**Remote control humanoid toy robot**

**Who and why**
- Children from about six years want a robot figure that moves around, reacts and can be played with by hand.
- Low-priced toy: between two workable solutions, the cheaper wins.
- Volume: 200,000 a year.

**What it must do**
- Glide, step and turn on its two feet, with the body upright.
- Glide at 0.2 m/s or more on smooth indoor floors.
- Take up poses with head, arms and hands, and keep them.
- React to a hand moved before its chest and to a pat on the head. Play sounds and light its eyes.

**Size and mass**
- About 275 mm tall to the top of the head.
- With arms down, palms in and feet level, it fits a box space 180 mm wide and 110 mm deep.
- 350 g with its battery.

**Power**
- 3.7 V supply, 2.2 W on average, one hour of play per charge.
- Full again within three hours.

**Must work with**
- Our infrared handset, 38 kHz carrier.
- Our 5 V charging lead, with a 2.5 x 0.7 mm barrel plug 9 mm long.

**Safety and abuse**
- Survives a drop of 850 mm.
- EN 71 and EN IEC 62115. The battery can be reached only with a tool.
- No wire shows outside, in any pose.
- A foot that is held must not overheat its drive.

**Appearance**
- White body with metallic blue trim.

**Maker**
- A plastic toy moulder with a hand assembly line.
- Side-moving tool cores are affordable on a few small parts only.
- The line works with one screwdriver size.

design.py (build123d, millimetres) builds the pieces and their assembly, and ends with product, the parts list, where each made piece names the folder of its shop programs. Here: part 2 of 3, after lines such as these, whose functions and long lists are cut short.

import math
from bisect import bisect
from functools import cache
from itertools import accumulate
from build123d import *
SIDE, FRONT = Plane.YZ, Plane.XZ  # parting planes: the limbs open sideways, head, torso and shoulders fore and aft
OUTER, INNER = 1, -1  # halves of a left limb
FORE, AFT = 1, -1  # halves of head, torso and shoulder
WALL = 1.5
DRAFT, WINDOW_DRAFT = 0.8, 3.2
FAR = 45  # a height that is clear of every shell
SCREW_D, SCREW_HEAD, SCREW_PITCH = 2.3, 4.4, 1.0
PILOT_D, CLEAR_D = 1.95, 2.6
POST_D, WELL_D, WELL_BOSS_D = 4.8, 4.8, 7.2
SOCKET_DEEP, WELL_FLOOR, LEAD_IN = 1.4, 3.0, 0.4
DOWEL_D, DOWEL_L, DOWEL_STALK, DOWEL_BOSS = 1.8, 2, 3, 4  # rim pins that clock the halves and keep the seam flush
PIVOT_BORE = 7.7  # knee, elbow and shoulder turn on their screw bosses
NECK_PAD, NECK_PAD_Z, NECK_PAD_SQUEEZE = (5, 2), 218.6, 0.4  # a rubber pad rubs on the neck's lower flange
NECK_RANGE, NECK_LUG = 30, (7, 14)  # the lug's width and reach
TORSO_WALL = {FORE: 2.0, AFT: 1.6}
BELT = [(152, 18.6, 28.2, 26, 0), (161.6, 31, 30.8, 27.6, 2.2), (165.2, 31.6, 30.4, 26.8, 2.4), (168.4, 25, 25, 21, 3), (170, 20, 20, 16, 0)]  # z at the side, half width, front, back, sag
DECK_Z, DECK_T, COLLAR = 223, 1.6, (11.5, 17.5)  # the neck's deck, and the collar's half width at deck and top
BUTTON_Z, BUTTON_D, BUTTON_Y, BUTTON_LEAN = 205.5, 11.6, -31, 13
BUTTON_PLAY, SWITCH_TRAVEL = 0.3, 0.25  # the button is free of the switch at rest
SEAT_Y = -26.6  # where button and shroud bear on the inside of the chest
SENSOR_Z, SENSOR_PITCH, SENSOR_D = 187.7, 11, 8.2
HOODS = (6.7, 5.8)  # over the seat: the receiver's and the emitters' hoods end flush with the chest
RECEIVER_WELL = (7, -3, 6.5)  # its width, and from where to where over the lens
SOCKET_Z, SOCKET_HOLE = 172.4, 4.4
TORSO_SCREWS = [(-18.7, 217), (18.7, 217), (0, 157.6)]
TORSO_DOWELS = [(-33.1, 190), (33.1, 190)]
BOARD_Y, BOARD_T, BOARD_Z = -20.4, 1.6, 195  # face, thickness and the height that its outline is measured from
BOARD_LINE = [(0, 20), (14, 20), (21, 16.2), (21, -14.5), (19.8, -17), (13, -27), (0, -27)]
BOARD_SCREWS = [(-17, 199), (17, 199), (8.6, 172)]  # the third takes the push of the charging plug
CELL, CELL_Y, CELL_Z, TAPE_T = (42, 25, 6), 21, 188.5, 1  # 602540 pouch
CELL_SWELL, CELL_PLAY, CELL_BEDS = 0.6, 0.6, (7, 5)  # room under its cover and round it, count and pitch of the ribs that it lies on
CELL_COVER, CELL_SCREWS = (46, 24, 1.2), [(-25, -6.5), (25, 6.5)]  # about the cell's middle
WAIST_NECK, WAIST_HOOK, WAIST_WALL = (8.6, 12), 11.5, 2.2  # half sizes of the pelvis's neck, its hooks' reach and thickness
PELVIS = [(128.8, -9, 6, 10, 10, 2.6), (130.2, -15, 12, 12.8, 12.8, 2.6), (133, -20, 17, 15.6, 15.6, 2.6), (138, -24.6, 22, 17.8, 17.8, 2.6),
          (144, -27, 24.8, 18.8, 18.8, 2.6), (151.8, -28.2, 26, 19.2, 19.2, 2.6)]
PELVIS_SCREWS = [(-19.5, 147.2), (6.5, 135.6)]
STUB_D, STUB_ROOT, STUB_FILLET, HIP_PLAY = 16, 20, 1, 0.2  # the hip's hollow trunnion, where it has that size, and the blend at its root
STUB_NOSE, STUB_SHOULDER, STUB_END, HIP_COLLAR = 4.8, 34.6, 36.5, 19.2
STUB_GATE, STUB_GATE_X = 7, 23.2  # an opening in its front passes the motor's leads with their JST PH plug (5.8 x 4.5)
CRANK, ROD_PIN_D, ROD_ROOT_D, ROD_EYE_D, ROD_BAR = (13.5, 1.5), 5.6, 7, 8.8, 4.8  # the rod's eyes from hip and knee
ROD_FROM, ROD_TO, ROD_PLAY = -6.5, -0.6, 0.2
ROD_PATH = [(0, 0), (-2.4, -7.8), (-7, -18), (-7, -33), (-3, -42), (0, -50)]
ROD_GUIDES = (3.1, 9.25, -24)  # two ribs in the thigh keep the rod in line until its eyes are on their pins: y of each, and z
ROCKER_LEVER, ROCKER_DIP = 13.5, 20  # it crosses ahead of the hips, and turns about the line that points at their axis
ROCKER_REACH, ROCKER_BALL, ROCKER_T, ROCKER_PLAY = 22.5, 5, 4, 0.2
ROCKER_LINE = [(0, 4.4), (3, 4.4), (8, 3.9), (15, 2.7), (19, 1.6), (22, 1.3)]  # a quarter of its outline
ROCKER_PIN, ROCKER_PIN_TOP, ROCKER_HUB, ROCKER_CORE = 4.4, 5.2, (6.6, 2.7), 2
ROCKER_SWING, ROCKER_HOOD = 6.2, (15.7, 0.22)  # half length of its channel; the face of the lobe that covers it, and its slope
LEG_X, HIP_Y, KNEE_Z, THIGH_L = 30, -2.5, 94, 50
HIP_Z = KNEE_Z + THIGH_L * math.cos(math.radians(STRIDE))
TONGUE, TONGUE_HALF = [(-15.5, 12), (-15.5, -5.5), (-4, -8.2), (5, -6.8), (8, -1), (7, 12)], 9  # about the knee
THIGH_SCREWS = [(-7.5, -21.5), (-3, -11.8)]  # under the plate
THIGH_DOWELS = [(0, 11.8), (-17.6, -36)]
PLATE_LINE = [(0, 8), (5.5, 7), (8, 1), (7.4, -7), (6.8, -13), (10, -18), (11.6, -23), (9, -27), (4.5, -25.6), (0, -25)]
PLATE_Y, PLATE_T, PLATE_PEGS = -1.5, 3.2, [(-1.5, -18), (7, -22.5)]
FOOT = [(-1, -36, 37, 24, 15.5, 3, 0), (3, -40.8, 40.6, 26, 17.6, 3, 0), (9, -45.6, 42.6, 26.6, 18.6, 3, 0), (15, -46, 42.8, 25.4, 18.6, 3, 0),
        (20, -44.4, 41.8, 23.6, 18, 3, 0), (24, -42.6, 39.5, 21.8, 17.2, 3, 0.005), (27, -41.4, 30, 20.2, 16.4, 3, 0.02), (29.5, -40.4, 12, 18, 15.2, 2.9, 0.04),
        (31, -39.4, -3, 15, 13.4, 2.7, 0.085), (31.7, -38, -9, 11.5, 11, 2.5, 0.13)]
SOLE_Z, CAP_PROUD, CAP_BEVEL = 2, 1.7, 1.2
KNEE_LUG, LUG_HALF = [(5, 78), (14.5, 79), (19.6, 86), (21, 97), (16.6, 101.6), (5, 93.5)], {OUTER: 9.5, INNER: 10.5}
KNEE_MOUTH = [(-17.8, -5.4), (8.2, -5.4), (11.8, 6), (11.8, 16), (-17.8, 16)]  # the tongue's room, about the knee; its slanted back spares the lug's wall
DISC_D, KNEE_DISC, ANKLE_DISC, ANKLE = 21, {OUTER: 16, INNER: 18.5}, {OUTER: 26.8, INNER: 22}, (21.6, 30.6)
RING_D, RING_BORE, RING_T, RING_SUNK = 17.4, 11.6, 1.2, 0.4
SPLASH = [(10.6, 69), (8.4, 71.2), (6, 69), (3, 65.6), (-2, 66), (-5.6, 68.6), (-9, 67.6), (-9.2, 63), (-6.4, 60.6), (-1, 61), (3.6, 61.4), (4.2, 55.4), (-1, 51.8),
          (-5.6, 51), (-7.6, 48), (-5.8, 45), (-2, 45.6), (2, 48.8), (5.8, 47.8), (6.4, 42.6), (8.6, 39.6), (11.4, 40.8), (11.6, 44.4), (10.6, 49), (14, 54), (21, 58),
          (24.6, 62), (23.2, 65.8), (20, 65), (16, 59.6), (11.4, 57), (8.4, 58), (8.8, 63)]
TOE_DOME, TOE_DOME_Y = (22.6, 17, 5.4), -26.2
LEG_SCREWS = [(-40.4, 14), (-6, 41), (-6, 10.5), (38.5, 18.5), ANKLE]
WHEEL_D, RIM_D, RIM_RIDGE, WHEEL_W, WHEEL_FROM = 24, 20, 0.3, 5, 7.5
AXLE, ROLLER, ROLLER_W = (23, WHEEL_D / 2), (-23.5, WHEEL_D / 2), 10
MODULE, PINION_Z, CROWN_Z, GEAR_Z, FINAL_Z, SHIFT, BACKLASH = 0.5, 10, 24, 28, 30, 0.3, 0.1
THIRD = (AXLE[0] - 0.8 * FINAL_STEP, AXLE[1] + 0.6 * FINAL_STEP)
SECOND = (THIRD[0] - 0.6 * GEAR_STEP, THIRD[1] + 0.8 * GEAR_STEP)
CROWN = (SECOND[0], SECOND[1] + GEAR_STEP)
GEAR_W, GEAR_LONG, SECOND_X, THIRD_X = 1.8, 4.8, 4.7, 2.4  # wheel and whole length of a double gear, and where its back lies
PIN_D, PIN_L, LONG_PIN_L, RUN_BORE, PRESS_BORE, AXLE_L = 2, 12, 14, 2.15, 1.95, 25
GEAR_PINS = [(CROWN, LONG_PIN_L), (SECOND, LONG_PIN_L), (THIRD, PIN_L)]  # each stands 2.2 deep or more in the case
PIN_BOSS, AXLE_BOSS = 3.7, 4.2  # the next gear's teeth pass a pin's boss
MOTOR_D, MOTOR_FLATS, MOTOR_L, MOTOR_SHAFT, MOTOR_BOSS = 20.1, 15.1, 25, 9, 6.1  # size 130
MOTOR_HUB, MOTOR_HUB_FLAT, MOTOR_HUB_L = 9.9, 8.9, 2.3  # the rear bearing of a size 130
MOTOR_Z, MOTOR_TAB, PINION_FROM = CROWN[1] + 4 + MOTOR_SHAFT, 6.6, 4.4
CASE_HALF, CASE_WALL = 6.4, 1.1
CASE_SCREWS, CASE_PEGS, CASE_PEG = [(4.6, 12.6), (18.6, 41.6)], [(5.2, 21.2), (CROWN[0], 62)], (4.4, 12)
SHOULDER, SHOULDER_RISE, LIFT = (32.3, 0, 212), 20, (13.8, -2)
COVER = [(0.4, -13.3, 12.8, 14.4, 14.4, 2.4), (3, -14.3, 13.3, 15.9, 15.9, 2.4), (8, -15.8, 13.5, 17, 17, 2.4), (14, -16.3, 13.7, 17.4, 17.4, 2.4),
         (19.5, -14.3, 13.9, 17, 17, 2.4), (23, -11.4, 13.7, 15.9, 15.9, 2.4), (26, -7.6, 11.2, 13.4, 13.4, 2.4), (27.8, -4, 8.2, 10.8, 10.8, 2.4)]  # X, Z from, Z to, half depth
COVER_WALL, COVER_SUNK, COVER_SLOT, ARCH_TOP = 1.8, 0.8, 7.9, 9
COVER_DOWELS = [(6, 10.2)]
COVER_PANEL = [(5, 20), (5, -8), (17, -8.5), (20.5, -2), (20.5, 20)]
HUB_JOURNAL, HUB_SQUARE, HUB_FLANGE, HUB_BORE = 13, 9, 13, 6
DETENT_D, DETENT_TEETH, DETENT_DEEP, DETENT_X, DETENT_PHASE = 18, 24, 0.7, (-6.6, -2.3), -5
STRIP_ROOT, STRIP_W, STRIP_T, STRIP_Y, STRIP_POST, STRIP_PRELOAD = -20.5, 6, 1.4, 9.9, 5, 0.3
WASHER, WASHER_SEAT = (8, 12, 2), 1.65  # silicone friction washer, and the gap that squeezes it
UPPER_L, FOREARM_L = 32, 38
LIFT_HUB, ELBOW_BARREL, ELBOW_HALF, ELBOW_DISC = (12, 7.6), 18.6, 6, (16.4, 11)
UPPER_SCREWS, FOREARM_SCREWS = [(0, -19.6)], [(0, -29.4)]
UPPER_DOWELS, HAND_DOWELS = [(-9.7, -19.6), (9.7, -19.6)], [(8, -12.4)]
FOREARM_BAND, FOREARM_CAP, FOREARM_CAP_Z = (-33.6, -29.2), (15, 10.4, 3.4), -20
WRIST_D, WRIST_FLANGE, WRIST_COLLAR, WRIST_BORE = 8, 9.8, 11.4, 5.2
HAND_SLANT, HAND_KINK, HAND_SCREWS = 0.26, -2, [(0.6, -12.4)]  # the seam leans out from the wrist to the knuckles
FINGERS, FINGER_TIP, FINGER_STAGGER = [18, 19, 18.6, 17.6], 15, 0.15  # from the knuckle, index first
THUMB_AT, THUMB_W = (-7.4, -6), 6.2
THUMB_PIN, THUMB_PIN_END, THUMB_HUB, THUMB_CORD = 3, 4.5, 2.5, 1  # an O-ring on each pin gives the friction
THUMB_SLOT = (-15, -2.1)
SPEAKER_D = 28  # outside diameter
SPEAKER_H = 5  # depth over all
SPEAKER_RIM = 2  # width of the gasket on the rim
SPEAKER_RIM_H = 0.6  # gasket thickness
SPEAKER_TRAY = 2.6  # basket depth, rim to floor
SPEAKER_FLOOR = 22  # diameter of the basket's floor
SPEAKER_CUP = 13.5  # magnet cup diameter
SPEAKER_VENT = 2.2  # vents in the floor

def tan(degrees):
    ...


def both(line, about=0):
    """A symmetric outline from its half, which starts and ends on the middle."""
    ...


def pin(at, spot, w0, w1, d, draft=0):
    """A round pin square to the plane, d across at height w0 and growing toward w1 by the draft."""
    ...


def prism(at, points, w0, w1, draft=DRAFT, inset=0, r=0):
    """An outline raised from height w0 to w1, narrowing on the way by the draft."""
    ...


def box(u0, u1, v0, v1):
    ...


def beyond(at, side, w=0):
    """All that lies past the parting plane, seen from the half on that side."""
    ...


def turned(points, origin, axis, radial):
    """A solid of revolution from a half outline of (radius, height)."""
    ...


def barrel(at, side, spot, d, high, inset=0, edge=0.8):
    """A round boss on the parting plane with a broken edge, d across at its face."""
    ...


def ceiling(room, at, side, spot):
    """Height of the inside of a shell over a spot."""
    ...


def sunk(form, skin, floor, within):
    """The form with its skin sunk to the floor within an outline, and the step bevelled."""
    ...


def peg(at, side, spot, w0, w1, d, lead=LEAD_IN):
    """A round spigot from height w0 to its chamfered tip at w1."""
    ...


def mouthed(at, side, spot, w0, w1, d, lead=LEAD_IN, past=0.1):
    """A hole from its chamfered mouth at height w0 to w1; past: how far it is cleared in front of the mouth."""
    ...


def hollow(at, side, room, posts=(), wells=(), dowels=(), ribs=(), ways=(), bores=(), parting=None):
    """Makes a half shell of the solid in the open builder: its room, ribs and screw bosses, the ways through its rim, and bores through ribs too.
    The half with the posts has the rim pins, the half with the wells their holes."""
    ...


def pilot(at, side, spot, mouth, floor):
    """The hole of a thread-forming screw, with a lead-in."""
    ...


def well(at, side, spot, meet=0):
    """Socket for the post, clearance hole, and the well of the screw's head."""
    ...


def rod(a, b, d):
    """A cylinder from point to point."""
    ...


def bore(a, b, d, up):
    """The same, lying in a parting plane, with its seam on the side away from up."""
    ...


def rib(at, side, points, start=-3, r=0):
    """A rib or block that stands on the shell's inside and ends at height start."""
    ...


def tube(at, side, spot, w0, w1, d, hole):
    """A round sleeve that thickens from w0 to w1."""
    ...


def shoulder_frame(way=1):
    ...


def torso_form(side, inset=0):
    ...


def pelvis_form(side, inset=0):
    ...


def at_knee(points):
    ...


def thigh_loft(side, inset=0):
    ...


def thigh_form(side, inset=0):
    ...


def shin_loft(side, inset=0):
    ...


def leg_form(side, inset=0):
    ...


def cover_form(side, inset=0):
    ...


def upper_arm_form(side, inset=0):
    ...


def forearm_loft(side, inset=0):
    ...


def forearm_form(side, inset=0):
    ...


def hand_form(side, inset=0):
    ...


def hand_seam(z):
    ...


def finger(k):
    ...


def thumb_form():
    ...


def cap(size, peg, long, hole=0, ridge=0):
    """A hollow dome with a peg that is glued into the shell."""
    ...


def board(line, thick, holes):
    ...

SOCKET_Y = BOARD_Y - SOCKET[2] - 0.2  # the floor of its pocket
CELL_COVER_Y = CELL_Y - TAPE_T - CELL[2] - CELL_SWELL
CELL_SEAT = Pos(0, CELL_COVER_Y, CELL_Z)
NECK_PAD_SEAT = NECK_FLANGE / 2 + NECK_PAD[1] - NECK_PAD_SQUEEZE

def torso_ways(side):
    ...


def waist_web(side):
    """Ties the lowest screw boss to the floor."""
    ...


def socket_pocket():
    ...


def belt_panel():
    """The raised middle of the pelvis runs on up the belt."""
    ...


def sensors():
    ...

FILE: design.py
@cache
def make_chest():
    pocket = socket_pocket()
    with BuildPart() as chest:
        add([torso_form(FORE), belt_panel()])
        seats = [pin(FRONT, (0, BUTTON_Z), -SEAT_Y, FAR, BUTTON_D + 3, DRAFT), *(pin(FRONT, s, -SEAT_Y, FAR, SENSOR_D + 3.2, DRAFT) for s in sensors())]
        posts = [pin(FRONT, s, -BOARD_Y, FAR, POST_D, DRAFT) for s in BOARD_SCREWS]
        cradle = prism(FRONT, pocket, -SOCKET_Y - 4, FAR, -DRAFT, -1.3)
        hollow(FRONT, FORE, torso_form(FORE, TORSO_WALL[FORE]), posts=TORSO_SCREWS, dowels=TORSO_DOWELS, ribs=[*seats, *posts, cradle, waist_web(FORE), tube(FRONT, FORE, (0, NECK_PAD_Z), NECK_PAD_SEAT, FAR, 6, 3)], ways=torso_ways(FORE))
        add([pin(FRONT, (0, BUTTON_Z), 20, FAR, BUTTON_D + 0.6, -0.6), *(pin(FRONT, s, 20, FAR, SENSOR_D + 0.25, -0.6) for s in sensors()), pin(FRONT, (0, SOCKET_Z), 20, FAR, SOCKET_HOLE)], mode=Mode.SUBTRACT)
        add([prism(FRONT, pocket, 20, -SOCKET_Y, 0.6, -0.08), prism(FRONT, box(-1, 1, BUTTON_Z - BUTTON_D / 2 - 2.5, BUTTON_Z), 20, 1.6 - SEAT_Y, 0)], mode=Mode.SUBTRACT)  # socket's pocket, button's keyway
        add([pilot(FRONT, FORE, s, -BOARD_Y, 6.2 - BOARD_Y) for s in BOARD_SCREWS], mode=Mode.SUBTRACT)
    return chest.part


def strip_frame(way):
    """The detent strip's root: X toward the wheel, Y toward the back."""
    return shoulder_frame(way) * Pos(way * STRIP_ROOT, STRIP_Y, DETENT_D / 2 * math.sin(math.radians(-DETENT_PHASE))) * Rot(0, 90 - 90 * way, 0)


@cache
def make_back():
    lug, reach = NECK_LUG
    stop = reach * math.sin(math.radians(NECK_RANGE)) + lug / 2 * math.cos(math.radians(NECK_RANGE)) + 0.06
    with BuildPart() as back:
        add(torso_form(AFT))
        stops = [rib(FRONT, AFT, box(*sorted((way * stop, way * (stop + 1.8))), DECK_Z - 5, DECK_Z - 1), 8) for way in (-1, 1)]
        (count, pitch), long, high = CELL_BEDS, CELL[0] / 2 + CELL_PLAY, CELL[1] / 2 + CELL_PLAY
        beds = [rib(FRONT, AFT, box(x - 0.5, x + 0.5, CELL_Z - 11, CELL_Z + 11), CELL_Y) for k in range(count) for x in [pitch * (k - count // 2)]]
        shelves = [rib(FRONT, AFT, box(-8, 8, *sorted(CELL_Z + way * (high + d) for d in (0, 1.2))), CELL_COVER_Y) for way in (-1, 1)]
        ends = [rib(FRONT, AFT, box(*sorted(way * (long + d) for d in (0, 1.2)), *sorted(CELL_Z + up * d for d in (4.5, 10))), CELL_COVER_Y) for way in (-1, 1) for up in (-1, 1)]
        ends += [CELL_SEAT * pin(FRONT, s, 0, -25, POST_D + 0.4, DRAFT) for s in CELL_SCREWS]
        posts = [strip_frame(way) * prism(FRONT, box(*[-STRIP_POST / 2, STRIP_POST / 2] * 2), -STRIP_T, -25, -DRAFT, r=0.8) for way in (-1, 1)]
        hollow(FRONT, AFT, torso_form(AFT, TORSO_WALL[AFT]), wells=TORSO_SCREWS, dowels=TORSO_DOWELS, ribs=[*stops, *beds, *shelves, *ends, *posts, waist_web(AFT)], ways=torso_ways(AFT))
        add([strip_frame(way) * pilot(FRONT, AFT, (0, 0), STRIP_T, STRIP_T + 7) for way in (-1, 1)], mode=Mode.SUBTRACT)
        add([CELL_SEAT * peg(FRONT, AFT, s, 1, -SOCKET_DEEP, POST_D - 0.2, 0.3) for s in CELL_SCREWS])
        add([CELL_SEAT * pilot(FRONT, AFT, s, -SOCKET_DEEP, 7) for s in CELL_SCREWS], mode=Mode.SUBTRACT)
    return back.part


@cache
def make_cell_cover():
    """Shuts the pouch into its pocket, away from the board's leads. Its smooth side lies on the origin, Z forward."""
    long, high, thick = CELL_COVER
    line = box(-long / 2, long / 2, -high / 2, high / 2)
    with BuildPart() as lid:
        add(prism(Plane.XY, line, 0, WELL_FLOOR - 0.2, r=2))
        add(prism(Plane.XY, line, thick, WELL_FLOOR, -DRAFT, thick, r=2), mode=Mode.SUBTRACT)  # its rim stiffens it
        add([pin(Plane.XY, s, 0, WELL_FLOOR, WELL_BOSS_D + 0.4, -DRAFT) for s in CELL_SCREWS])
        add([well(Plane.XY, 1, s) for s in CELL_SCREWS], mode=Mode.SUBTRACT)
    return lid.part


@cache
def make_button():
    """Origin on the seat in the chest, Z outward, Y up."""
    r, high = BUTTON_D / 2, SEAT_Y - BUTTON_Y
    top = Plane.XY.offset(high).rotated((-BUTTON_LEAN, 0, 0))
    with BuildPart() as button:
        add(pin(Plane.XY, (0, 0), 0, 9, BUTTON_D, -DRAFT).cut(beyond(top, -1)))
        chamfer(button.faces().sort_by(Axis.Z)[-1].edges(), 0.4)
        add([pin(Plane.XY, (0, 0), -1.2, 0, BUTTON_D + 2.4), prism(Plane.XY, box(-0.8, 0.8, -r - 1.1, -r + 1), 0, 1.4, 0)])  # flange and key
        add(pin(Plane.XY, (0, 0), -2, 9, BUTTON_D - 2.4, -DRAFT).cut(beyond(top, -1, 1.4), pin(Plane.XY, (0, 0), BUTTON_PLAY - 1.2, 10, 2.8, DRAFT)), mode=Mode.SUBTRACT)
        with BuildSketch(Plane.XY.offset(9), mode=Mode.PRIVATE) as mark:
            Circle(3.7)
            Circle(2.6, mode=Mode.SUBTRACT)
            with Locations((0, 3.2)):
                Rectangle(9, 4, mode=Mode.SUBTRACT)
            with Locations((0, 1.8)):
                SlotOverall(4.8, 1.1, rotation=90)
        add([Solid.extrude(f.moved(Pos(0, 0, 9)), (0, 0, -9)).cut(beyond(top, 1, -0.3)) for f in mark.sketch_local.faces()], mode=Mode.SUBTRACT)
    return button.part


@cache
def make_shroud():
    """Origin on the seat in the chest, Z outward. Each emitter and the receiver has a black room of its own, from the board, which clamps it, out to the skin."""
    deep, (wide, low, high) = BOARD_Y - SEAT_Y, RECEIVER_WELL
    room = box(-wide / 2, wide / 2, low, high)
    with BuildPart() as shroud:
        with BuildSketch():
            SlotOverall(2 * SENSOR_PITCH + SENSOR_D + 2, SENSOR_D + 2)
            with Locations((0, (low + high) / 2)):
                RectangleRounded(wide + 3, high - low + 3, 2)
        extrude(amount=-1.2)
        add(prism(Plane.XY, room, -deep, -1, -DRAFT, -1.1, r=0.6))
        add(prism(Plane.XY, room, -1.2, -deep - 1, -DRAFT, r=0.6), mode=Mode.SUBTRACT)
        for k in (-1, 0, 1):
            mouth = Plane((k * SENSOR_PITCH, 0, HOODS[abs(k)]), x_dir=(0, 1, 0), z_dir=(0.2 * k, 0, 1))
            add(pin(Plane.XY, (k * SENSOR_PITCH, 0), 0, 9, SENSOR_D - 0.2, -0.6).cut(beyond(mouth, -1)))
            if k:
                add(pin(Plane.XY, (k * SENSOR_PITCH, 0), -deep, -1, SENSOR_D + 0.2, DRAFT))
                add(pin(Plane.XY, (k * SENSOR_PITCH, 0), -0.6, -deep - 1, 6, DRAFT), mode=Mode.SUBTRACT)
            add(pin(Plane.XY, (k * SENSOR_PITCH, 0), -1.3, 10, 5.3, DRAFT), mode=Mode.SUBTRACT)
    return shroud.part


def make_main_board():
    return board(both(BOARD_LINE), BOARD_T, [(-x, z - BOARD_Z) for x, z in BOARD_SCREWS])


@cache
def make_detent_strip():
    """Origin under its screw's head. It clicks at 45 mN m, four times the moment of the arm held level."""
    half, ear = STRIP_POST / 2, STRIP_POST / 2 + 1.5
    x0, x1 = DETENT_X[0] - STRIP_ROOT + 0.2, DETENT_X[1] - STRIP_ROOT - 0.3
    tip = (DETENT_D / 2 - DETENT_DEEP) * math.cos(math.radians(DETENT_PHASE)) - STRIP_Y - STRIP_PRELOAD
    with BuildPart() as strip:
        add([prism(FRONT, box(0, x1, -STRIP_W / 2, STRIP_W / 2), 0, -STRIP_T, 0, r=0.8), prism(FRONT, box(-half, half, -ear, ear), 0, -STRIP_T, 0)])
        add([prism(FRONT, box(-half, half, *sorted((way * (half + 0.1), way * ear))), -STRIP_T, -STRIP_T - 1.8) for way in (-1, 1)])  # ears astride the square post
        add(prism(SIDE, [(0.1, -1.7), (0.1, 1.7), (tip, 0.2), (tip, -0.2)], x0, x1 - 0.9, 0))
        add(pin(FRONT, (0, 0), 1, -3, CLEAR_D), mode=Mode.SUBTRACT)
    return strip.part


# ---------------------------------------------------------------- pelvis and legs
HIP, ROD_TOP = (HIP_Y, HIP_Z), (HIP_Y + CRANK[0], HIP_Z + CRANK[1])
ROCKER_SEAT = Rot(90 + ROCKER_DIP, 0, 0) * Pos(0, 0, ROCKER_LEVER)  # from the hip: Z along the rocker's pins, Y the way its ends swing
ROCKER = Pos(0, *HIP) * ROCKER_SEAT


def stub_d(x):
    return STUB_D - 2 * (x - STUB_ROOT) * tan(0.6)


def pelvis_ways(side):
    return [prism(SIDE, box(-WAIST_NECK[1] - 0.2, WAIST_NECK[1] + 0.2, PELVIS[-1][0] - 2.2, PELVIS[-1][0] + 6), -2 * side, (WAIST_NECK[0] - WAIST_WALL) * side)]


def rocker_bore(side):
    return ROCKER * bore((0, 0, -ROCKER_PIN_TOP - 0.2), (0, 0, ROCKER_PIN_TOP + 0.2), ROCKER_PIN + ROCKER_PLAY, (side, 0, 0))


def rocker_channel(side, start, end, wall=0):
    """The room that the rocker swings in; with a wall, the lobe round it."""
    half = ROCKER_HUB[1] + ROCKER_PLAY / 2
    return ROCKER * prism(SIDE, box(-ROCKER_SWING, ROCKER_SWING, -half, half), start * side, end * side, 0.6, start * tan(0.6) - wall, r=1.8)


def stub_room(side, wall=WALL):
    """The trunnion's bore, round the boss of the hip screw."""
    end, boss = STUB_SHOULDER - wall, STUB_END - 8.2
    return turned([(0, 5), (stub_d(5) / 2 - wall, 5), (stub_d(end) / 2 - wall, end), (STUB_NOSE / 2 + 0.1 + wall - WALL, end), (STUB_NOSE / 2 + wall - WALL, boss + WALL - wall), (0, boss + WALL - wall)],
                  (0, *HIP), (side, 0, 0), (0, 0, 1))


def stub_gate(side):
    return prism(SIDE, box(HIP_Y - STUB_D, HIP_Y - STUB_NOSE / 2 - 1.2, HIP_Z - STUB_GATE / 2, HIP_Z + STUB_GATE / 2), STUB_GATE_X * side, FAR * side, -WINDOW_DRAFT, r=1)


def pelvis(side):
    top, ledge, eye = PELVIS[-1][0], BELT[0][0] + WALL + 0.4, LEG_X + ROD_FROM - 0.2
    with BuildPart() as half:
        add(pelvis_form(side))
        r, tip, nose = stub_d(STUB_SHOULDER) / 2, STUB_NOSE / 2, STUB_END - LEAD_IN
        add(turned([(0, 12), (stub_d(12) / 2, 12), (r, STUB_SHOULDER - 0.8), (r - 0.8, STUB_SHOULDER), (tip, STUB_SHOULDER), (tip, nose), (tip - LEAD_IN, STUB_END), (0, STUB_END)], (0, *HIP), (side, 0, 0), (0, 0, 1)))
        fillet([e for e in half.edges() if all(abs(math.dist((p.Y, p.Z), HIP) - stub_d(abs(p.X)) / 2) < 0.01 and abs(p.X) < STUB_ROOT for p in (e @ 0, e @ 0.5, e @ 1))], STUB_FILLET)
        add(rocker_channel(side, 5, 20, 1.3).cut(ROCKER * beyond(Plane((side * ROCKER_HOOD[0], 0, 0), x_dir=(0, 0, 1), z_dir=(-side, ROCKER_HOOD[1], 0)), 1)))
        add(turned([(0, 12), (ROD_ROOT_D / 2 + 0.1, 12), (ROD_ROOT_D / 2 - 0.05, eye), (ROD_PIN_D / 2 + 0.02, eye), (ROD_PIN_D / 2 - 0.03, LEG_X - 2.2), (ROD_PIN_D / 4, LEG_X - 0.3), (0, LEG_X - 0.3)],
                   (0, *ROD_TOP), (side, 0, 0), (0, 0, 1)))  # its long nose finds the rod's eye
        hook = [(WAIST_NECK[0] - WAIST_WALL - 0.1, top - 1), (WAIST_NECK[0], top - 1), (WAIST_NECK[0], ledge), (WAIST_HOOK, ledge + 0.04), (WAIST_HOOK, ledge + WAIST_WALL - 0.06), (WAIST_NECK[0] - WAIST_WALL - 0.1, ledge + WAIST_WALL)]
        add(prism(FRONT, [(side * x, v) for x, v in hook], -FAR, FAR, 0) & prism(SIDE, box(-WAIST_NECK[1], WAIST_NECK[1], top - 3, top + 6), 5.5 * side, 13 * side))  # hangs in the torso's floor
        seats = ROCKER * rib(SIDE, side, box(-3.5, 3.5, -ROCKER_PIN_TOP - 1.3, 9))
        braces = [pin(SIDE, HIP, 11 * side, FAR * side, STUB_D, DRAFT), rib(SIDE, side, box(HIP_Y - 0.7, HIP_Y + 0.7, 125, HIP_Z), 5.5)]
        (y, z), r = PELVIS_SCREWS[0], POST_D / 2 - 0.1
        braces.append(rib(SIDE, side, box(y - r, y + r, z, top)))  # ties the front boss to the deck
        screws = dict(wells=PELVIS_SCREWS) if side > 0 else dict(posts=PELVIS_SCREWS)
        hollow(SIDE, side, pelvis_form(side, WALL), ribs=[seats, *braces], ways=pelvis_ways(side), bores=[rocker_bore(side), rocker_channel(side, -1, 22), stub_room(side)], **screws)
        add([pilot(SIDE, -side, HIP, -STUB_END, 8.7 - STUB_END), stub_gate(side), pin(SIDE, ROD_TOP, 10 * side, (LEG_X - 3) * side, ROD_PIN_D - 2, -DRAFT)], mode=Mode.SUBTRACT)
    return half.part


@cache
def make_left_pelvis():
    return pelvis(1)


@cache
def make_right_pelvis():
    return pelvis(-1)


@cache
def make_rocker():
    """Its two pins turn between the pelvis halves, and a ball at each end runs in a thigh: one leg goes back as the other goes ahead."""
    half = [*ROCKER_LINE, *((x, -y) for x, y in ROCKER_LINE[::-1])]
    with BuildPart() as beam:
        add([prism(Plane.XY, both(half), 0, way * ROCKER_T / 2) for way in (-1, 1)])
        add([pin(Plane.XY, (0, 0), -ROCKER_HUB[1], ROCKER_HUB[1], ROCKER_HUB[0]), *(peg(Plane.XY, way, (0, 0), 0, ROCKER_PIN_TOP, ROCKER_PIN) for way in (-1, 1))])
        add([Solid.make_sphere(ROCKER_BALL / 2, Plane((way * ROCKER_REACH, 0, 0), x_dir=(way, 0, 0), z_dir=(0, 0, 1))) for way in (-1, 1)])
        add([pin(Plane.XY, (0, 0), 0, way * FAR, ROCKER_CORE, DRAFT) for way in (-1, 1)], mode=Mode.SUBTRACT)
    return beam.part


@cache
def make_leg_rod():
    """Origin in the upper eye, Z along the pins."""
    half = (ROD_TO - ROD_FROM) / 2
    with BuildPart() as link:
        with BuildSketch():
            with BuildLine() as middle:
                FilletPolyline(*ROD_PATH, radius=12)
            SlotArc(middle.wire(), ROD_BAR)
            with Locations(ROD_PATH[0], ROD_PATH[-1]):
                Circle(ROD_EYE_D / 2)
        extrude(amount=half, both=True)
        add([Pos(*s) * shaft_hole(-half, half, ROD_PIN_D + ROD_PLAY, LEAD_IN, LEAD_IN) for s in (ROD_PATH[0], ROD_PATH[-1])], mode=Mode.SUBTRACT)
    return link.part


def thigh_ways(side):
    wires = bore((0, -8.4, -THIGH_L - 11), (0, -8.4, -THIGH_L - 2), 5.6, (side, 0, 0))
    return [wires, prism(SIDE, at_knee(box(4.2, 23, 2.6, 20.2)), 2, ROD_FROM - 0.3, 9, r=3.5)] if side == INNER else [wires]


def knee_ribs(side):
    """Thick cheeks round the pivot, and a thick wall from the knee's stop round to the back of the tongue."""
    cheeks = [pin(SIDE, (0, -THIGH_L), side * (TONGUE_HALF - thick), side * FAR, DISC_D + more, DRAFT) for thick, more in ((2.8, 2), (2.1, 5.6))]
    return [*cheeks, rib(SIDE, side, at_knee([(-23, -10), (9, -10), (9, 6), (5.2, 6), (5.2, -2.4), (2.8, -4.8), (-6, -4.8), (-12.7, -3.2), (-12.7, 7.2), (-23, 7.2)]))]


def rod_window():
    return prism(SIDE, box(8.9, 24, -8.5, 11), 1, -20, -DRAFT, r=1.5).cut(pin(SIDE, (0, 0), 2, -21, HIP_COLLAR - 0.1, -DRAFT))


def ball_track(wall=0):
    """The slot of the rocker's ball, along a radius of the hip."""
    r = (ROCKER_BALL + ROCKER_PLAY) / 2 + wall
    return box(-r, r, -r - 0.2, r + 0.6)

@cache
def make_left_outer_thigh():
    floor, seat = STUB_SHOULDER - LEG_X + 0.15, stub_d(LEG_X) + HIP_PLAY
    with BuildPart() as half:
        add(thigh_form(OUTER))
        hubs = [pin(SIDE, (0, 0), floor, FAR, 9.4, DRAFT), tube(SIDE, OUTER, (0, 0), -3, FAR, HIP_COLLAR, seat + 6 * tan(0.6))]  # the outer bearing; it also keeps the rod's eye on its pin
        hubs.append(rib(SIDE, OUTER, box(-DOWEL_BOSS / 2 + 0.1, DOWEL_BOSS / 2 - 0.1, HIP_COLLAR / 2 - 0.8, THIGH_DOWELS[0][1])))
        hollow(SIDE, OUTER, thigh_form(OUTER, WALL), wells=THIGH_SCREWS, dowels=THIGH_DOWELS, ribs=[*hubs, *knee_ribs(OUTER)], bores=thigh_ways(OUTER))
        add([mouthed(SIDE, OUTER, (0, 0), 0, 0.6, seat - 0.2, 0.5), mouthed(SIDE, OUTER, (0, 0), floor, FAR, STUB_NOSE + 0.4, 0.3), pin(SIDE, (0, 0), STUB_END - LEG_X - 0.15, FAR, 6.8, DRAFT),
             mouthed(SIDE, OUTER, (0, -THIGH_L), TONGUE_HALF, 0, PIVOT_BORE)], mode=Mode.SUBTRACT)
        add([pin(SIDE, s, 7, FAR, 2.5) for s in PLATE_PEGS], mode=Mode.SUBTRACT)
    return half.part


@cache
def make_left_inner_thigh():
    (front, rear, z), ball = ROD_GUIDES, LEG_X - ROCKER_REACH
    with BuildPart() as half:
        add(thigh_form(INNER))
        ribs = [pin(SIDE, (0, 0), STUB_GATE_X - LEG_X, -FAR, HIP_COLLAR, DRAFT), ROCKER_SEAT * rib(SIDE, INNER, ball_track(1.4), ball - 2, r=3),
                *(rib(SIDE, INNER, box(*y, z - 0.5, z + 0.5), 0.3) for y in ((front - 3.5, front), (rear, 20)))]
        hollow(SIDE, INNER, thigh_form(INNER, WALL), posts=THIGH_SCREWS, dowels=THIGH_DOWELS, ribs=[*ribs, *knee_ribs(INNER)], bores=thigh_ways(INNER))
        add([pin(SIDE, (0, 0), 0, -FAR, STUB_D + HIP_PLAY - 0.2, 0.6), mouthed(SIDE, INNER, (0, -THIGH_L), TONGUE_HALF, 0, PIVOT_BORE), rod_window()], mode=Mode.SUBTRACT)
        add([ROCKER_SEAT * prism(SIDE, ball_track(), w0, w1, draft, r=2) for w0, w1, draft in ((3 - ball, -ball - 0.8, 0), (-ball - 0.8, -ball - 8, -14))], mode=Mode.SUBTRACT)  # flared toward the pelvis
    return half.part


@cache
def make_left_thigh_plate():
    line = both(PLATE_LINE, PLATE_Y)
    with BuildPart() as plate:
        add(prism(SIDE, line, 7, 19, 2, -0.1, r=None) & thigh_loft(OUTER, -PLATE_T))
        add(prism(SIDE, line, 7, 19, -2, 1.9, r=None).cut(thigh_loft(OUTER, 0.6 - PLATE_T)), mode=Mode.SUBTRACT)  # sunk inside a rim
        add(thigh_loft(OUTER, -0.08), mode=Mode.SUBTRACT)
        for s in PLATE_PEGS:
            skin = ceiling(thigh_loft(OUTER), SIDE, OUTER, s)
            add(pin(SIDE, s, skin - 2, skin + 1.2, 2.4))
    return plate.part


def toe_frame():
    z, front, *_, rise = FOOT[-1]
    return Pos(0, TOE_DOME_Y, z + rise * (TOE_DOME_Y - front)) * Rot(math.degrees(math.atan(rise)), 0, 0)


def leg_ways(side):
    knee = prism(SIDE, [(y, KNEE_Z + z) for y, z in KNEE_MOUTH], -2 * side, (TONGUE_HALF + 0.3) * side, WINDOW_DRAFT)
    lug = prism(SIDE, [(8.6, 92.6), (19, 95.1), (18.4, 105.4), (8.6, 105.4)], -2.2 * side, (LUG_HALF[side] - WALL - 0.1) * side, WINDOW_DRAFT)
    wheels = prism(SIDE, box(AXLE[0] - 10.5, AXLE[0] + 10.3, -1.6, 6.6), -2 * side, (WHEEL_FROM + WHEEL_W + 0.8) * side, WINDOW_DRAFT)
    roller = prism(SIDE, box(ROLLER[0] - 9.8, ROLLER[0] + 9.8, -1.3, 6.3), -2 * side, (ROLLER_W / 2 + 0.7) * side, WINDOW_DRAFT)
    return [knee, lug, wheels, roller, toe_frame() * bore((0, 0, -3), (0, 0, 2), 4.1, (side, 0, 0))]


def lower_leg(side):
    knee, eye = (0, KNEE_Z), (CRANK[0], KNEE_Z + CRANK[1])
    seats = CASE_HALF + 0.1, MOTOR_FLATS / 2 + CASE_WALL + 0.2
    with BuildPart() as half:
        add(leg_form(side))
        ribs = [pin(SIDE, ROLLER, side * (ROLLER_W / 2 + 0.3), side * FAR, 4.6, 0.6), *(tube(SIDE, side, s, w, FAR, CASE_PEG[0] + 2.6, CASE_PEG[0] + 0.2) for s, w in zip(CASE_PEGS, seats))]
        ribs.append(rib(SIDE, side, box(ROLLER[0] - 0.5, ROLLER[0] + 0.5, SOLE_Z, FOOT[-1][0] + 5), ROLLER_W / 2 + 1.2))  # a web from sole to instep carries the roller's boss
        if side == OUTER:
            add(prism(SIDE, SPLASH, 5, 22, -DRAFT, r=None).cut(shin_loft(OUTER, 0.35)), mode=Mode.SUBTRACT)
            for spot, face in ((knee, KNEE_DISC[side]), (ANKLE, ANKLE_DISC[side])):
                add(pin(SIDE, spot, face - RING_SUNK, FAR, RING_D + 0.1), mode=Mode.SUBTRACT)
                add(barrel(SIDE.offset(face - RING_SUNK), side, spot, RING_BORE - 0.15, RING_T - 0.3, edge=0.5))
            ribs += [pin(SIDE, knee, 5, FAR, WELL_BOSS_D + 0.14, DRAFT), tube(SIDE, side, eye, 0, FAR, 7, 4.6)]
            hollow(SIDE, side, leg_form(side, WALL), posts=[*LEG_SCREWS, knee], ribs=ribs, ways=leg_ways(side))
        else:
            add(pin(SIDE, knee, RING_SUNK - KNEE_DISC[side], -FAR, RING_BORE), mode=Mode.SUBTRACT)
            ribs += [tube(SIDE, side, eye, 0.15, FAR, ROD_PIN_D - 0.1, 3), pin(SIDE, eye, ROD_FROM - 0.2, -FAR, 7.4, DRAFT)]
            hollow(SIDE, side, leg_form(side, WALL), wells=[*LEG_SCREWS, knee], ribs=ribs, ways=leg_ways(side))
            add(pin(SIDE, eye, 0, -1, ROD_PIN_D + 1).cut(peg(SIDE, side, eye, 2, 0.15, ROD_PIN_D + 0.1, 0.5)), mode=Mode.SUBTRACT)  # lead-in of the rod's pin
        add([mouthed(SIDE, side, ROLLER, ROLLER_W / 2 + 0.3, ROLLER_W + 0.2, PIN_D + 0.05, 0.5), *(mouthed(SIDE, side, s, w, w + 0.7, CASE_PEG[0], 0.5) for s, w in zip(CASE_PEGS, seats))], mode=Mode.SUBTRACT)
    return half.part


@cache
def make_left_outer_leg():
    return lower_leg(OUTER)


@cache
def make_left_inner_leg():
    return lower_leg(INNER)


@cache
def make_toe_dome():
    return cap(TOE_DOME, 4, 2.6, ridge=1.8)


@cache
def make_joint_ring():
    with BuildPart() as ring:
        with BuildSketch():
            Circle(RING_D / 2)
            Circle(RING_BORE / 2, mode=Mode.SUBTRACT)
        extrude(amount=RING_T)
        fillet(ring.edges().group_by(Axis.Z)[-1], 0.4)
    return ring.part


# ---------------------------------------------------------------- foot drive
def teeth(count, shift):
    """An involute wheel's outline, a tooth on +X."""
    pitch = MODULE * count / 2
    base, tip, root = pitch * math.cos(math.radians(20)), pitch + MODULE * (min(1 + shift, 1.2)), pitch - MODULE * (1.25 - shift)
    roll = lambda r: math.sqrt(max((r / base) ** 2 - 1, 0)) - math.acos(min(base / r, 1))
    half = lambda r: (MODULE * (math.pi / 2 + 2 * shift * tan(20)) - BACKLASH / 2) / (2 * pitch) + roll(pitch) - roll(r)
    start, edges = max(base, root), []
    for k in range(count):
        at = lambda r, way, n=k: Vector(r * math.cos(a := 2 * math.pi * n / count + way * half(r)), r * math.sin(a))
        flank = [start, (2 * start + tip) / 3, tip]
        edges += [Edge.make_three_point_arc(*(at(r, -1) for r in flank)), Edge.make_line(at(tip, -1), at(tip, 1)), Edge.make_three_point_arc(*(at(r, 1) for r in flank[::-1]))]
        gap = [at(start, 1), *([at(root, 1), at(root, -1, k + 1)] if root < start else []), at(start, -1, k + 1)]
        edges += [Edge.make_line(a, b) for a, b in zip(gap, gap[1:])]
    return Face(Wire(edges))


def toothed(count, shift, z0, z1):
    return Solid.extrude(teeth(count, shift).moved(Pos(0, 0, z0)), (0, 0, z1 - z0))


def shaft_hole(z0, z1, d, wide=0.2, deep=0.3):
    return turned([(0, z0), (d / 2 + wide, z0), (d / 2, z0 + deep), (d / 2, z1 - deep), (d / 2 + wide, z1), (0, z1)], (0, 0, 0), (0, 0, 1), (1, 0, 0))


@cache
def make_pinion():
    with BuildPart() as pinion:
        add(toothed(PINION_Z, SHIFT, 0, 5))
        add(shaft_hole(0, 5, PRESS_BORE), mode=Mode.SUBTRACT)
    return pinion.part


@cache
def make_crown_gear():
    """Origin on the motor's axis."""
    root, inner, outer = -3.3, 5.9, 6.9
    with BuildPart() as crown:
        add(pin(Plane.XY, (0, 0), -SECOND_X, root, 2 * outer + 0.2))
        add([pin(Plane.XY, (0, 0), root, SECOND_X - 2.4, 6.6, -DRAFT), toothed(PINION_Z, SHIFT, SECOND_X - 2.4, SECOND_X - 0.05)])
        tooth = Solid.make_loft([Wire.make_polygon([(r, -foot, root - 0.1), (r, foot, root - 0.1), (r, land, top), (r, -land, top)]) for r, foot, land, top in ((inner, 0.46, 0.18, -2.25), (outer, 0.7, 0.07, -2.4))], ruled=True)
        with PolarLocations(0, CROWN_Z):
            add(tooth)
        add(shaft_hole(-SECOND_X, SECOND_X - 0.05, RUN_BORE), mode=Mode.SUBTRACT)
    return crown.part


@cache
def make_double_gear():
    with BuildPart() as gear:
        add([toothed(GEAR_Z, -SHIFT, -GEAR_W, 0), toothed(PINION_Z, SHIFT, -GEAR_LONG, -GEAR_W)])
        add(shaft_hole(-GEAR_LONG, 0, RUN_BORE), mode=Mode.SUBTRACT)
    return gear.part


@cache
def make_final_gear():
    with BuildPart() as gear:
        add(toothed(FINAL_Z, -SHIFT, THIRD_X - GEAR_LONG + 0.2, THIRD_X - GEAR_W - 0.4))
        add([pin(Plane.XY, (0, 0), way * SECOND_X, -1, d, DRAFT) for way, d in ((-1, 6.6), (1, 4.2))])  # the wide hub takes the gate, clear of the case's boss
        add(shaft_hole(-SECOND_X, SECOND_X, PRESS_BORE), mode=Mode.SUBTRACT)
    return gear.part


def spoked(d, wide, hub, hole, ridge=0):
    """A rim and a hub on a web, about the middle of its width."""
    h = wide / 2
    with BuildPart() as wheel:
        with BuildSketch(Plane.XZ):
            half = [(hub / 2 + 0.1, 0.7), (d / 2 - 1.7, 0.7), (d / 2 - 1.6, h), (d / 2 - 0.45, h), (d / 2 - h * tan(0.6), h - 0.4), *[(d / 2, 0.6)] * (ridge > 0)]
            Polygon((0, h), (hub / 2, h), *half, (d / 2 + ridge, 0), *((r, -z) for r, z in half[::-1]), (hub / 2, -h), (0, -h), align=None)
        revolve(axis=Axis.Z)
        add(shaft_hole(-h, h, hole), mode=Mode.SUBTRACT)
    return wheel.part


@cache
def make_wheel():
    return spoked(RIM_D, WHEEL_W, 5, PRESS_BORE, RIM_RIDGE)


@cache
def make_roller():
    return spoked(WHEEL_D, ROLLER_W, 5, RUN_BORE + 0.05)


@cache
def make_tyre():
    with BuildPart() as tyre:
        with BuildSketch():
            Circle(WHEEL_D / 2)
            Circle(RIM_D / 2 - 0.25, mode=Mode.SUBTRACT)  # stretched over the rim and its ridge
            with PolarLocations(WHEEL_D / 2 + 0.15, 24, 7.5):
                Circle(0.55, mode=Mode.SUBTRACT)
        extrude(amount=WHEEL_W / 2, both=True)
    return tyre.part


@cache
def case_form(side, inset=0):
    y, gap = CROWN[0], CASE_WALL - inset
    rooms = [barrel(SIDE, side, s, 2 * (r + CASE_WALL), CASE_HALF, inset, 0.6) for s, r in ((AXLE, 8.3), (THIRD, 7.75), (SECOND, 7.75), (CROWN, 7.4))]
    throat = prism(SIDE, box(y - 5.2 + inset, y + 5.2 - inset, CROWN[1] + 4, MOTOR_Z - 0.4 - 0.8 * inset), -side * (0.3 + 0.2 * inset), side * (CASE_HALF - 0.8 - inset))
    ends = prism(SIDE, box(y - 20, y + 20, MOTOR_Z - 0.15 - gap, MOTOR_Z + MOTOR_L + 0.2 + gap), -side * (0.6 + 0.2 * inset), side * (MOTOR_FLATS / 2 + 0.05 + gap))
    cradle = bore((0, y, MOTOR_Z - 5), (0, y, MOTOR_Z + MOTOR_L + 5), MOTOR_D + 0.15 + 2 * gap, (side, 0, 0)) & ends
    return cradle.fuse(throat, *rooms)


def case_ways(side):
    y, rear = CROWN[0], MOTOR_Z + MOTOR_L
    return [bore((0, y, MOTOR_Z - 2.5), (0, y, MOTOR_Z + 1), MOTOR_BOSS + 0.1, (side, 0, 0)), bore((0, y, rear - 1.2), (0, y, rear + 3.2), MOTOR_HUB + 0.3, (side, 0, 0)),
            prism(SIDE, box(y - 8, y + 8, rear - 1, rear + 3), -2 * side, 3.3 * side, WINDOW_DRAFT)]


def pin_seats():
    """Each gear pin's spot, and the height of its seat's floor."""
    return [(s, long / 2 + 0.05) for s, long in GEAR_PINS]


def gear_case(side):
    play = 0.12
    faces = {1: [SECOND_X, SECOND_X, THIRD_X, SECOND_X], -1: [SECOND_X, GEAR_LONG - SECOND_X, GEAR_LONG - THIRD_X, SECOND_X]}[side]
    with BuildPart() as half:
        add(case_form(side))
        add([barrel(SIDE, side, s, WELL_BOSS_D + 0.4, CASE_HALF, edge=0.4) for s in CASE_SCREWS])
        add([pin(SIDE, s, side * (floor + 0.9), side * (CASE_HALF - 0.5), 4.4) for s, floor in [*pin_seats(), (AXLE, PIN_L / 2 + 0.2)]])
        add([turned([(1, w), (CASE_PEG[0] / 2 + 0.03, w), (CASE_PEG[0] / 2 - 0.04, CASE_PEG[1] - 0.4), (CASE_PEG[0] / 2 - 0.4, CASE_PEG[1]), (1.07, CASE_PEG[1])], (0, *s), (side, 0, 0), (0, 0, 1))
             for s, w in zip(CASE_PEGS, (CASE_HALF - 0.5, MOTOR_FLATS / 2 + 0.8))])
        hubs = [pin(SIDE, s, side * (w + play), side * FAR, AXLE_BOSS if s == AXLE else PIN_BOSS, 0.6) for s, w in zip((CROWN, SECOND, THIRD, AXLE), faces)]
        hollow(SIDE, side, case_form(side, CASE_WALL), ribs=hubs, ways=case_ways(side))
        add([*(mouthed(SIDE, side, s, w + play, floor, PIN_D + 0.04, 0.3) for (s, floor), w in zip(pin_seats(), faces)), mouthed(SIDE, side, AXLE, faces[-1] + play, FAR, RUN_BORE + 0.05, 0.3)], mode=Mode.SUBTRACT)
        if side > 0:
            add([peg(SIDE, side, s, 1, -SOCKET_DEEP, POST_D - 0.2, 0.3) for s in CASE_SCREWS])
            add([pilot(SIDE, side, s, -SOCKET_DEEP, CASE_HALF - 1.2) for s in CASE_SCREWS], mode=Mode.SUBTRACT)
        else:
            add([well(SIDE, side, s) for s in CASE_SCREWS], mode=Mode.SUBTRACT)
    return half.part


@cache
def make_gear_case():
    return gear_case(1)


@cache
def make_gear_case_lid():
    return gear_case(-1)


# ---------------------------------------------------------------- arms
@cache
def make_shoulder_hub():
    """Z along the swing axis, from the torso's face."""
    x0, x1 = DETENT_X
    root = COVER[0][0] + COVER_WALL + 0.15
    with BuildPart() as hub:
        with BuildSketch(Plane.XY.offset(x0)):
            step, r = 2 * math.pi / DETENT_TEETH, DETENT_D / 2
            Polygon(*((d * math.cos(step * (k + f)), d * math.sin(step * (k + f))) for k in range(DETENT_TEETH) for f, d in ((-0.09, r - DETENT_DEEP), (0.09, r - DETENT_DEEP), (0.41, r), (0.59, r))), align=None)
        extrude(amount=x1 - x0)
        add(pin(Plane.XY, (0, 0), x1, 0.2, HUB_JOURNAL))
        add(prism(Plane.XY, box(*[-HUB_SQUARE / 2, HUB_SQUARE / 2] * 2), 0.2, root, 0))
        add(prism(Plane.XY, box(*[-HUB_FLANGE / 2, HUB_FLANGE / 2] * 2), root, root + 1.4, 0, r=2))
        add([pin(Plane.XY, (0, 0), root + 2, x0, HUB_BORE, DRAFT), pin(Plane.XY, (0, 0), x1 - 1.5, x0 - 1, DETENT_D - 5.4, DRAFT), pin(Plane.XY, (0, 0), -1.4, x1 - 2, HUB_JOURNAL - 3.6, DRAFT)], mode=Mode.SUBTRACT)
    return hub.part


def cover_ways(side):
    arch = prism(SIDE, box(-COVER_SLOT, COVER_SLOT, -40, ARCH_TOP), 2, 35, 0, r=7) & prism(FRONT, box(4.2, 40, -30, 30), -2 * side, 20 * side)
    return [arch, prism(FRONT, box(-2, 3, -HUB_SQUARE / 2 - 0.12, HUB_SQUARE / 2 + 0.12), -2 * side, (HUB_SQUARE / 2 + 0.05) * side)]


def cover(side):
    with BuildPart() as half:
        add(sunk(cover_form(side), cover_form(side), cover_form(side, COVER_SUNK), prism(FRONT, COVER_PANEL, -2 * side, 22 * side, -DRAFT, r=5)))
        add(prism(FRONT, COVER_PANEL, -3 * side, 23 * side, DRAFT, 0.9, r=5) & cover_form(side, COVER_SUNK / 2))  # a pad in the panel
        ribs = [tube(FRONT, side, LIFT, LIFT_HUB[1] + WASHER_SEAT * (side == FORE), FAR, LIFT_HUB[0] + 0.4, LIFT_HUB[0] - 2)]  # the front ring seats the friction washer, the rear one the arm
        if side == FORE:
            hollow(FRONT, side, cover_form(side, COVER_WALL), posts=[LIFT], dowels=COVER_DOWELS, ribs=[*ribs, pin(FRONT, LIFT, 1.5, FAR, WELL_BOSS_D + 0.05, DRAFT)], ways=cover_ways(side))
        else:
            hollow(FRONT, side, cover_form(side, COVER_WALL), wells=[LIFT], dowels=COVER_DOWELS, ribs=ribs, ways=cover_ways(side))
    return half.part


@cache
def make_left_shoulder_front():
    return cover(FORE)


@cache
def make_left_shoulder_rear():
    return cover(AFT)


def lift_bore(side):
    r, end = PIVOT_BORE / 2, LIFT_HUB[1]
    half = [(r, end - 0.3), (r + 0.3, end), (r + 0.3, 10), (0, 10)]
    return turned([*half, *((d, -y) for d, y in half[::-1])], (0, 0, 0), (0, 1, 0), (-side, 0, 0))


def upper_arm(side):
    d, reach = LIFT_HUB
    with BuildPart() as half:
        add([upper_arm_form(side), bore((0, -reach, 0), (0, reach, 0), d, (side, 0, 0))])
        screws = dict(posts=UPPER_SCREWS, ribs=[rib(SIDE, side, box(-2, 2, UPPER_SCREWS[0][1], -16.2), 4.6)]) if side == OUTER else dict(wells=UPPER_SCREWS)
        hollow(SIDE, side, upper_arm_form(side, WALL), dowels=UPPER_DOWELS, bores=[lift_bore(side), mouthed(SIDE, side, (0, -UPPER_L), ELBOW_HALF, 0, PIVOT_BORE, 0.3)], **screws)
    return half.part


@cache
def make_left_outer_upper_arm():
    return upper_arm(OUTER)


@cache
def make_left_inner_upper_arm():
    return upper_arm(INNER)


def forearm_ways(side):
    r = ELBOW_BARREL / 2 + 0.4
    return [prism(SIDE, box(-r, r, -r - 2.6, r + 4), -2 * side, ELBOW_HALF * side + 0.2 * (side == OUTER)), bore((0, 0, -FOREARM_L - 1), (0, 0, 3 - FOREARM_L), WRIST_D + 0.2, (side, 0, 0))]


def forearm(side):
    face, (long, wide, _) = ELBOW_DISC[1], FOREARM_CAP
    with BuildPart() as half:
        add(forearm_form(side))
        add(prism(SIDE, box(-20, 20, *FOREARM_BAND), -2 * side, 20 * side, -DRAFT).cut(forearm_loft(side, 0.35)), mode=Mode.SUBTRACT)
        if side == OUTER:
            add(tube(SIDE, side, (0, 0), face - 0.35, face + 1, 10.4, 7), mode=Mode.SUBTRACT)
            with BuildSketch(SIDE.offset(face - 0.5)):
                with Locations((0, FOREARM_CAP_Z)):
                    Ellipse(wide / 2, long / 2)
            extrude(amount=-1.8)  # the cap's seat
            ribs = [pin(SIDE, (0, 0), 3, FAR, WELL_BOSS_D + 0.2, DRAFT), tube(SIDE, side, (0, 0), ELBOW_HALF + WASHER_SEAT, FAR, 14.6, 10)]  # pivot and the washer's seat; the screw seats the halves on the post, not on the arm
            hollow(SIDE, side, forearm_form(side, WALL), posts=[(0, 0), *FOREARM_SCREWS], ribs=ribs, ways=forearm_ways(side))
            add(pin(SIDE, (0, FOREARM_CAP_Z), 5, FAR, 3.1), mode=Mode.SUBTRACT)
        else:
            hollow(SIDE, side, forearm_form(side, WALL), wells=[(0, 0), *FOREARM_SCREWS], ways=forearm_ways(side))
    return half.part


@cache
def make_left_outer_forearm():
    return forearm(OUTER)


@cache
def make_left_inner_forearm():
    return forearm(INNER)


@cache
def make_forearm_cap():
    return cap(FOREARM_CAP, 3, 2)


def hand_parting(side, line=None):
    """All that lies on the other half's side of the hand's bent seam."""
    line = line or [(0, HAND_KINK), (hand_seam(-60), -60)]
    return prism(FRONT, [(0, 60), *line, (-60 * side, line[-1][1]), (-60 * side, 60)], -60, 60, 0)


def hand_bores(side):
    x, (y, z), up = hand_seam(THUMB_AT[1]), THUMB_AT, (side, 0, 0)
    return [bore((0, 0, -3), (0, 0, 6), WRIST_BORE, up), bore((x, y - THUMB_PIN_END - 0.15, z), (x, y + 5, z), THUMB_PIN + 0.2, up)]


HAND_BOSS = SIDE.offset(hand_seam(HAND_SCREWS[0][1]))


def hand_half(side):
    (y, z), gap, flange = THUMB_AT, THUMB_W / 2 + 0.25, WALL + WASHER_SEAT
    with BuildPart() as half:
        add(hand_form(side))
        add(turned([(0, -1.5), (WRIST_COLLAR / 2, -1.5), (WRIST_COLLAR / 2, -0.05), (WRIST_D / 2, 0), (WRIST_D / 2, flange), (WRIST_FLANGE / 2, flange + 0.05), (WRIST_FLANGE / 2, flange + 1.3), (0, flange + 1.45)],
                   (0, 0, 0), (0, 0, 1), (-side, 0, 0)))
        cheeks = [rib(SIDE, side, box(y + gap + 0.1, y + gap + (1.5 if side == OUTER else 2.8), z - 4.4, z + 6), -12), rib(SIDE, side, box(y - gap - 4, y - gap - 0.1, z - 4.4, z + 6), -12)]
        screws = dict(posts=HAND_SCREWS) if side == OUTER else dict(wells=HAND_SCREWS)
        hollow(HAND_BOSS, side, hand_form(side, WALL), dowels=HAND_DOWELS, ribs=cheeks, bores=hand_bores(side), parting=hand_parting(side), **screws)
        if side == OUTER:
            for k in range(len(FINGERS)):
                add(finger(k))
        else:
            add(prism(SIDE, box(y - gap + 0.1, y + gap - 0.1, *THUMB_SLOT), 6, -20, 0), mode=Mode.SUBTRACT)
    return half.part


@cache
def make_left_hand():
    return hand_half(OUTER)


@cache
def make_left_palm():
    return hand_half(INNER)


@cache
def make_thumb():
    with BuildPart() as thumb:
        add([thumb_form(), rod((0, -THUMB_HUB, 0), (0, THUMB_HUB, 0), 5.2)])
        add([rod((0, way * THUMB_HUB, 0), (0, way * 5, 0), 5.6) for way in (-1, 1)], mode=Mode.SUBTRACT)  # seats of the O-rings
        add(rod((0, -THUMB_PIN_END, 0), (0, THUMB_PIN_END, 0), THUMB_PIN))
    return thumb.part


# ---------------------------------------------------------------- the right side's own pieces
def make_right_outer_thigh():
    return mirror(make_left_outer_thigh(), Plane.YZ)


def make_right_inner_thigh():
    return mirror(make_left_inner_thigh(), Plane.YZ)


def make_right_thigh_plate():
    return mirror(make_left_thigh_plate(), Plane.YZ)


def make_right_outer_leg():
    return mirror(make_left_outer_leg(), Plane.YZ)


def make_right_inner_leg():
    return mirror(make_left_inner_leg(), Plane.YZ)


def make_right_shoulder_front():
    return mirror(make_left_shoulder_front(), Plane.YZ)


def make_right_shoulder_rear():
    return mirror(make_left_shoulder_rear(), Plane.YZ)


def make_right_outer_upper_arm():
    return mirror(make_left_outer_upper_arm(), Plane.YZ)


def make_right_inner_upper_arm():
    return mirror(make_left_inner_upper_arm(), Plane.YZ)


def make_right_outer_forearm():
    return mirror(make_left_outer_forearm(), Plane.YZ)


def make_right_inner_forearm():
    return mirror(make_left_inner_forearm(), Plane.YZ)


def make_right_hand():
    return mirror(make_left_hand(), Plane.YZ)


def make_right_palm():
    return mirror(make_left_palm(), Plane.YZ)


# ---------------------------------------------------------------- wire pieces and bought parts
def wire_pin(long, middle=0, d=PIN_D):
    with BuildPart() as part:
        with Locations((0, 0, middle)):
            Cylinder(d / 2, long)
        chamfer(part.edges().filter_by(GeomType.CIRCLE), d / 10)
    return part.part


def make_axle():
    """Knurled under the final gear and the wheels."""
    return wire_pin(AXLE_L)


def make_friction_washer():
    hole, d, thick = WASHER
    with BuildPart() as washer:
        with BuildSketch():
            Circle(d / 2)
            Circle(hole / 2, mode=Mode.SUBTRACT)
        extrude(amount=thick)
    return washer.part


def make_neck_pad():
    d, thick = NECK_PAD
    with BuildPart() as pad:
        with BuildSketch():
            Circle(d / 2)
        extrude(amount=-thick, taper=11)
    return pad.part


def make_thumb_ring():
    with BuildPart() as ring:
        Torus((THUMB_PIN + THUMB_CORD) / 2, THUMB_CORD / 2)
    return ring.part


def make_gear_pin(long):
    return wire_pin(long, long / 2)


def make_roller_pin():
    return wire_pin(2 * ROLLER_W, ROLLER_W)


def make_screw(long, washer=0):
    r, head = SCREW_D / 2, SCREW_HEAD / 2
    with BuildPart() as screw:
        with BuildSketch(Plane.XZ):
            Polygon((0, -long), (0.25, -long), (r, 1.84 - long), (r, 0), *([(washer / 2, 0), (washer / 2, 0.5), (head, 0.5)] if washer else [(head, 0)]), (head, 1.1), (1.45, 1.9), (0, 1.9), align=None)
        revolve(axis=Axis.Z)
        with Locations((0, 0, 1.9)):
            Box(2.4, 0.55, 2, mode=Mode.SUBTRACT)
            Box(0.55, 2.4, 2, mode=Mode.SUBTRACT)
    return screw.part


def make_motor():
    """Size 130: the front on z = 0, flats toward Y."""
    with BuildPart() as motor:
        for less, top, long in ((0, 0, MOTOR_L - 5), (1, 5 - MOTOR_L, 5)):
            with BuildSketch(Plane.XY.offset(top)):
                Circle((MOTOR_D - less) / 2)
                Rectangle(MOTOR_D + 1, MOTOR_FLATS - less, mode=Mode.INTERSECT)
            extrude(amount=-long)
        fillet(motor.faces().sort_by(Axis.Z)[-1].edges(), 0.9)
        add([rod((0, 0, 0), (0, 0, 1.6), MOTOR_BOSS), rod((0, 0, -MOTOR_L), (0, 0, -MOTOR_L - MOTOR_HUB_L), MOTOR_HUB) & prism(Plane.XY, box(-9, 9, -9, MOTOR_HUB_FLAT - MOTOR_HUB / 2), 0, -FAR, 0)])
        add(rod((0, 0, -2.6), (0, 0, 2), PIN_D + 0.04), mode=Mode.SUBTRACT)
        with Locations((-MOTOR_TAB, 0, -MOTOR_L - 1.5), (MOTOR_TAB, 0, -MOTOR_L - 1.5)):
            Box(0.4, 2, 3)
    return motor.part


def make_motor_shaft():
    return wire_pin(MOTOR_SHAFT + 2.5, (MOTOR_SHAFT - 2.5) / 2)


def make_motor_capacitor():
    with BuildPart() as capacitor:
        with Locations((0, 0, -MOTOR_L - 4)):
            Box(4, 2.4, 3)
        add(rod((-MOTOR_TAB + 0.2, 0, -MOTOR_L - 2.7), (MOTOR_TAB - 0.2, 0, -MOTOR_L - 2.7), 0.5))
    return capacitor.part


def make_cell():
    with BuildPart() as cell:
        Box(*CELL)
        fillet(cell.edges().filter_by(Axis.X), 1.8)
    return cell.part


def make_cell_tape():
    with BuildPart() as tape:
        Box(CELL[0] - 10, CELL[1] - 6, TAPE_T)
    return tape.part


def make_speaker_basket():
    a, b, g = SPEAKER_D / 2 - SPEAKER_RIM - 0.8, SPEAKER_FLOOR / 2, -SPEAKER_RIM_H
    with BuildPart() as basket:
        with BuildSketch(Plane.XZ):  # 0.5 mm sheet, pressed to a tray with a flat rim
            with BuildLine():
                Polyline((0, -SPEAKER_TRAY), (b, -SPEAKER_TRAY), (a, g), (SPEAKER_D / 2, g), (SPEAKER_D / 2, g - 0.5), (a + 0.5, g - 0.5), (b + 0.4, -SPEAKER_TRAY - 0.5), (0, -SPEAKER_TRAY - 0.5), close=True)
            make_face()
        revolve(axis=Axis.Z)
        with PolarLocations((SPEAKER_CUP + SPEAKER_FLOOR) / 4, 6):
            Cylinder(SPEAKER_VENT / 2, 100, mode=Mode.SUBTRACT)
        with Locations((0, 0, -SPEAKER_H)):
            Cylinder(SPEAKER_CUP / 2, SPEAKER_H - SPEAKER_TRAY, align=(Align.CENTER, Align.CENTER, Align.MIN))  # the magnet in its cup
        fillet(basket.edges().group_by(Axis.Z)[0], 0.5)
    return basket.part
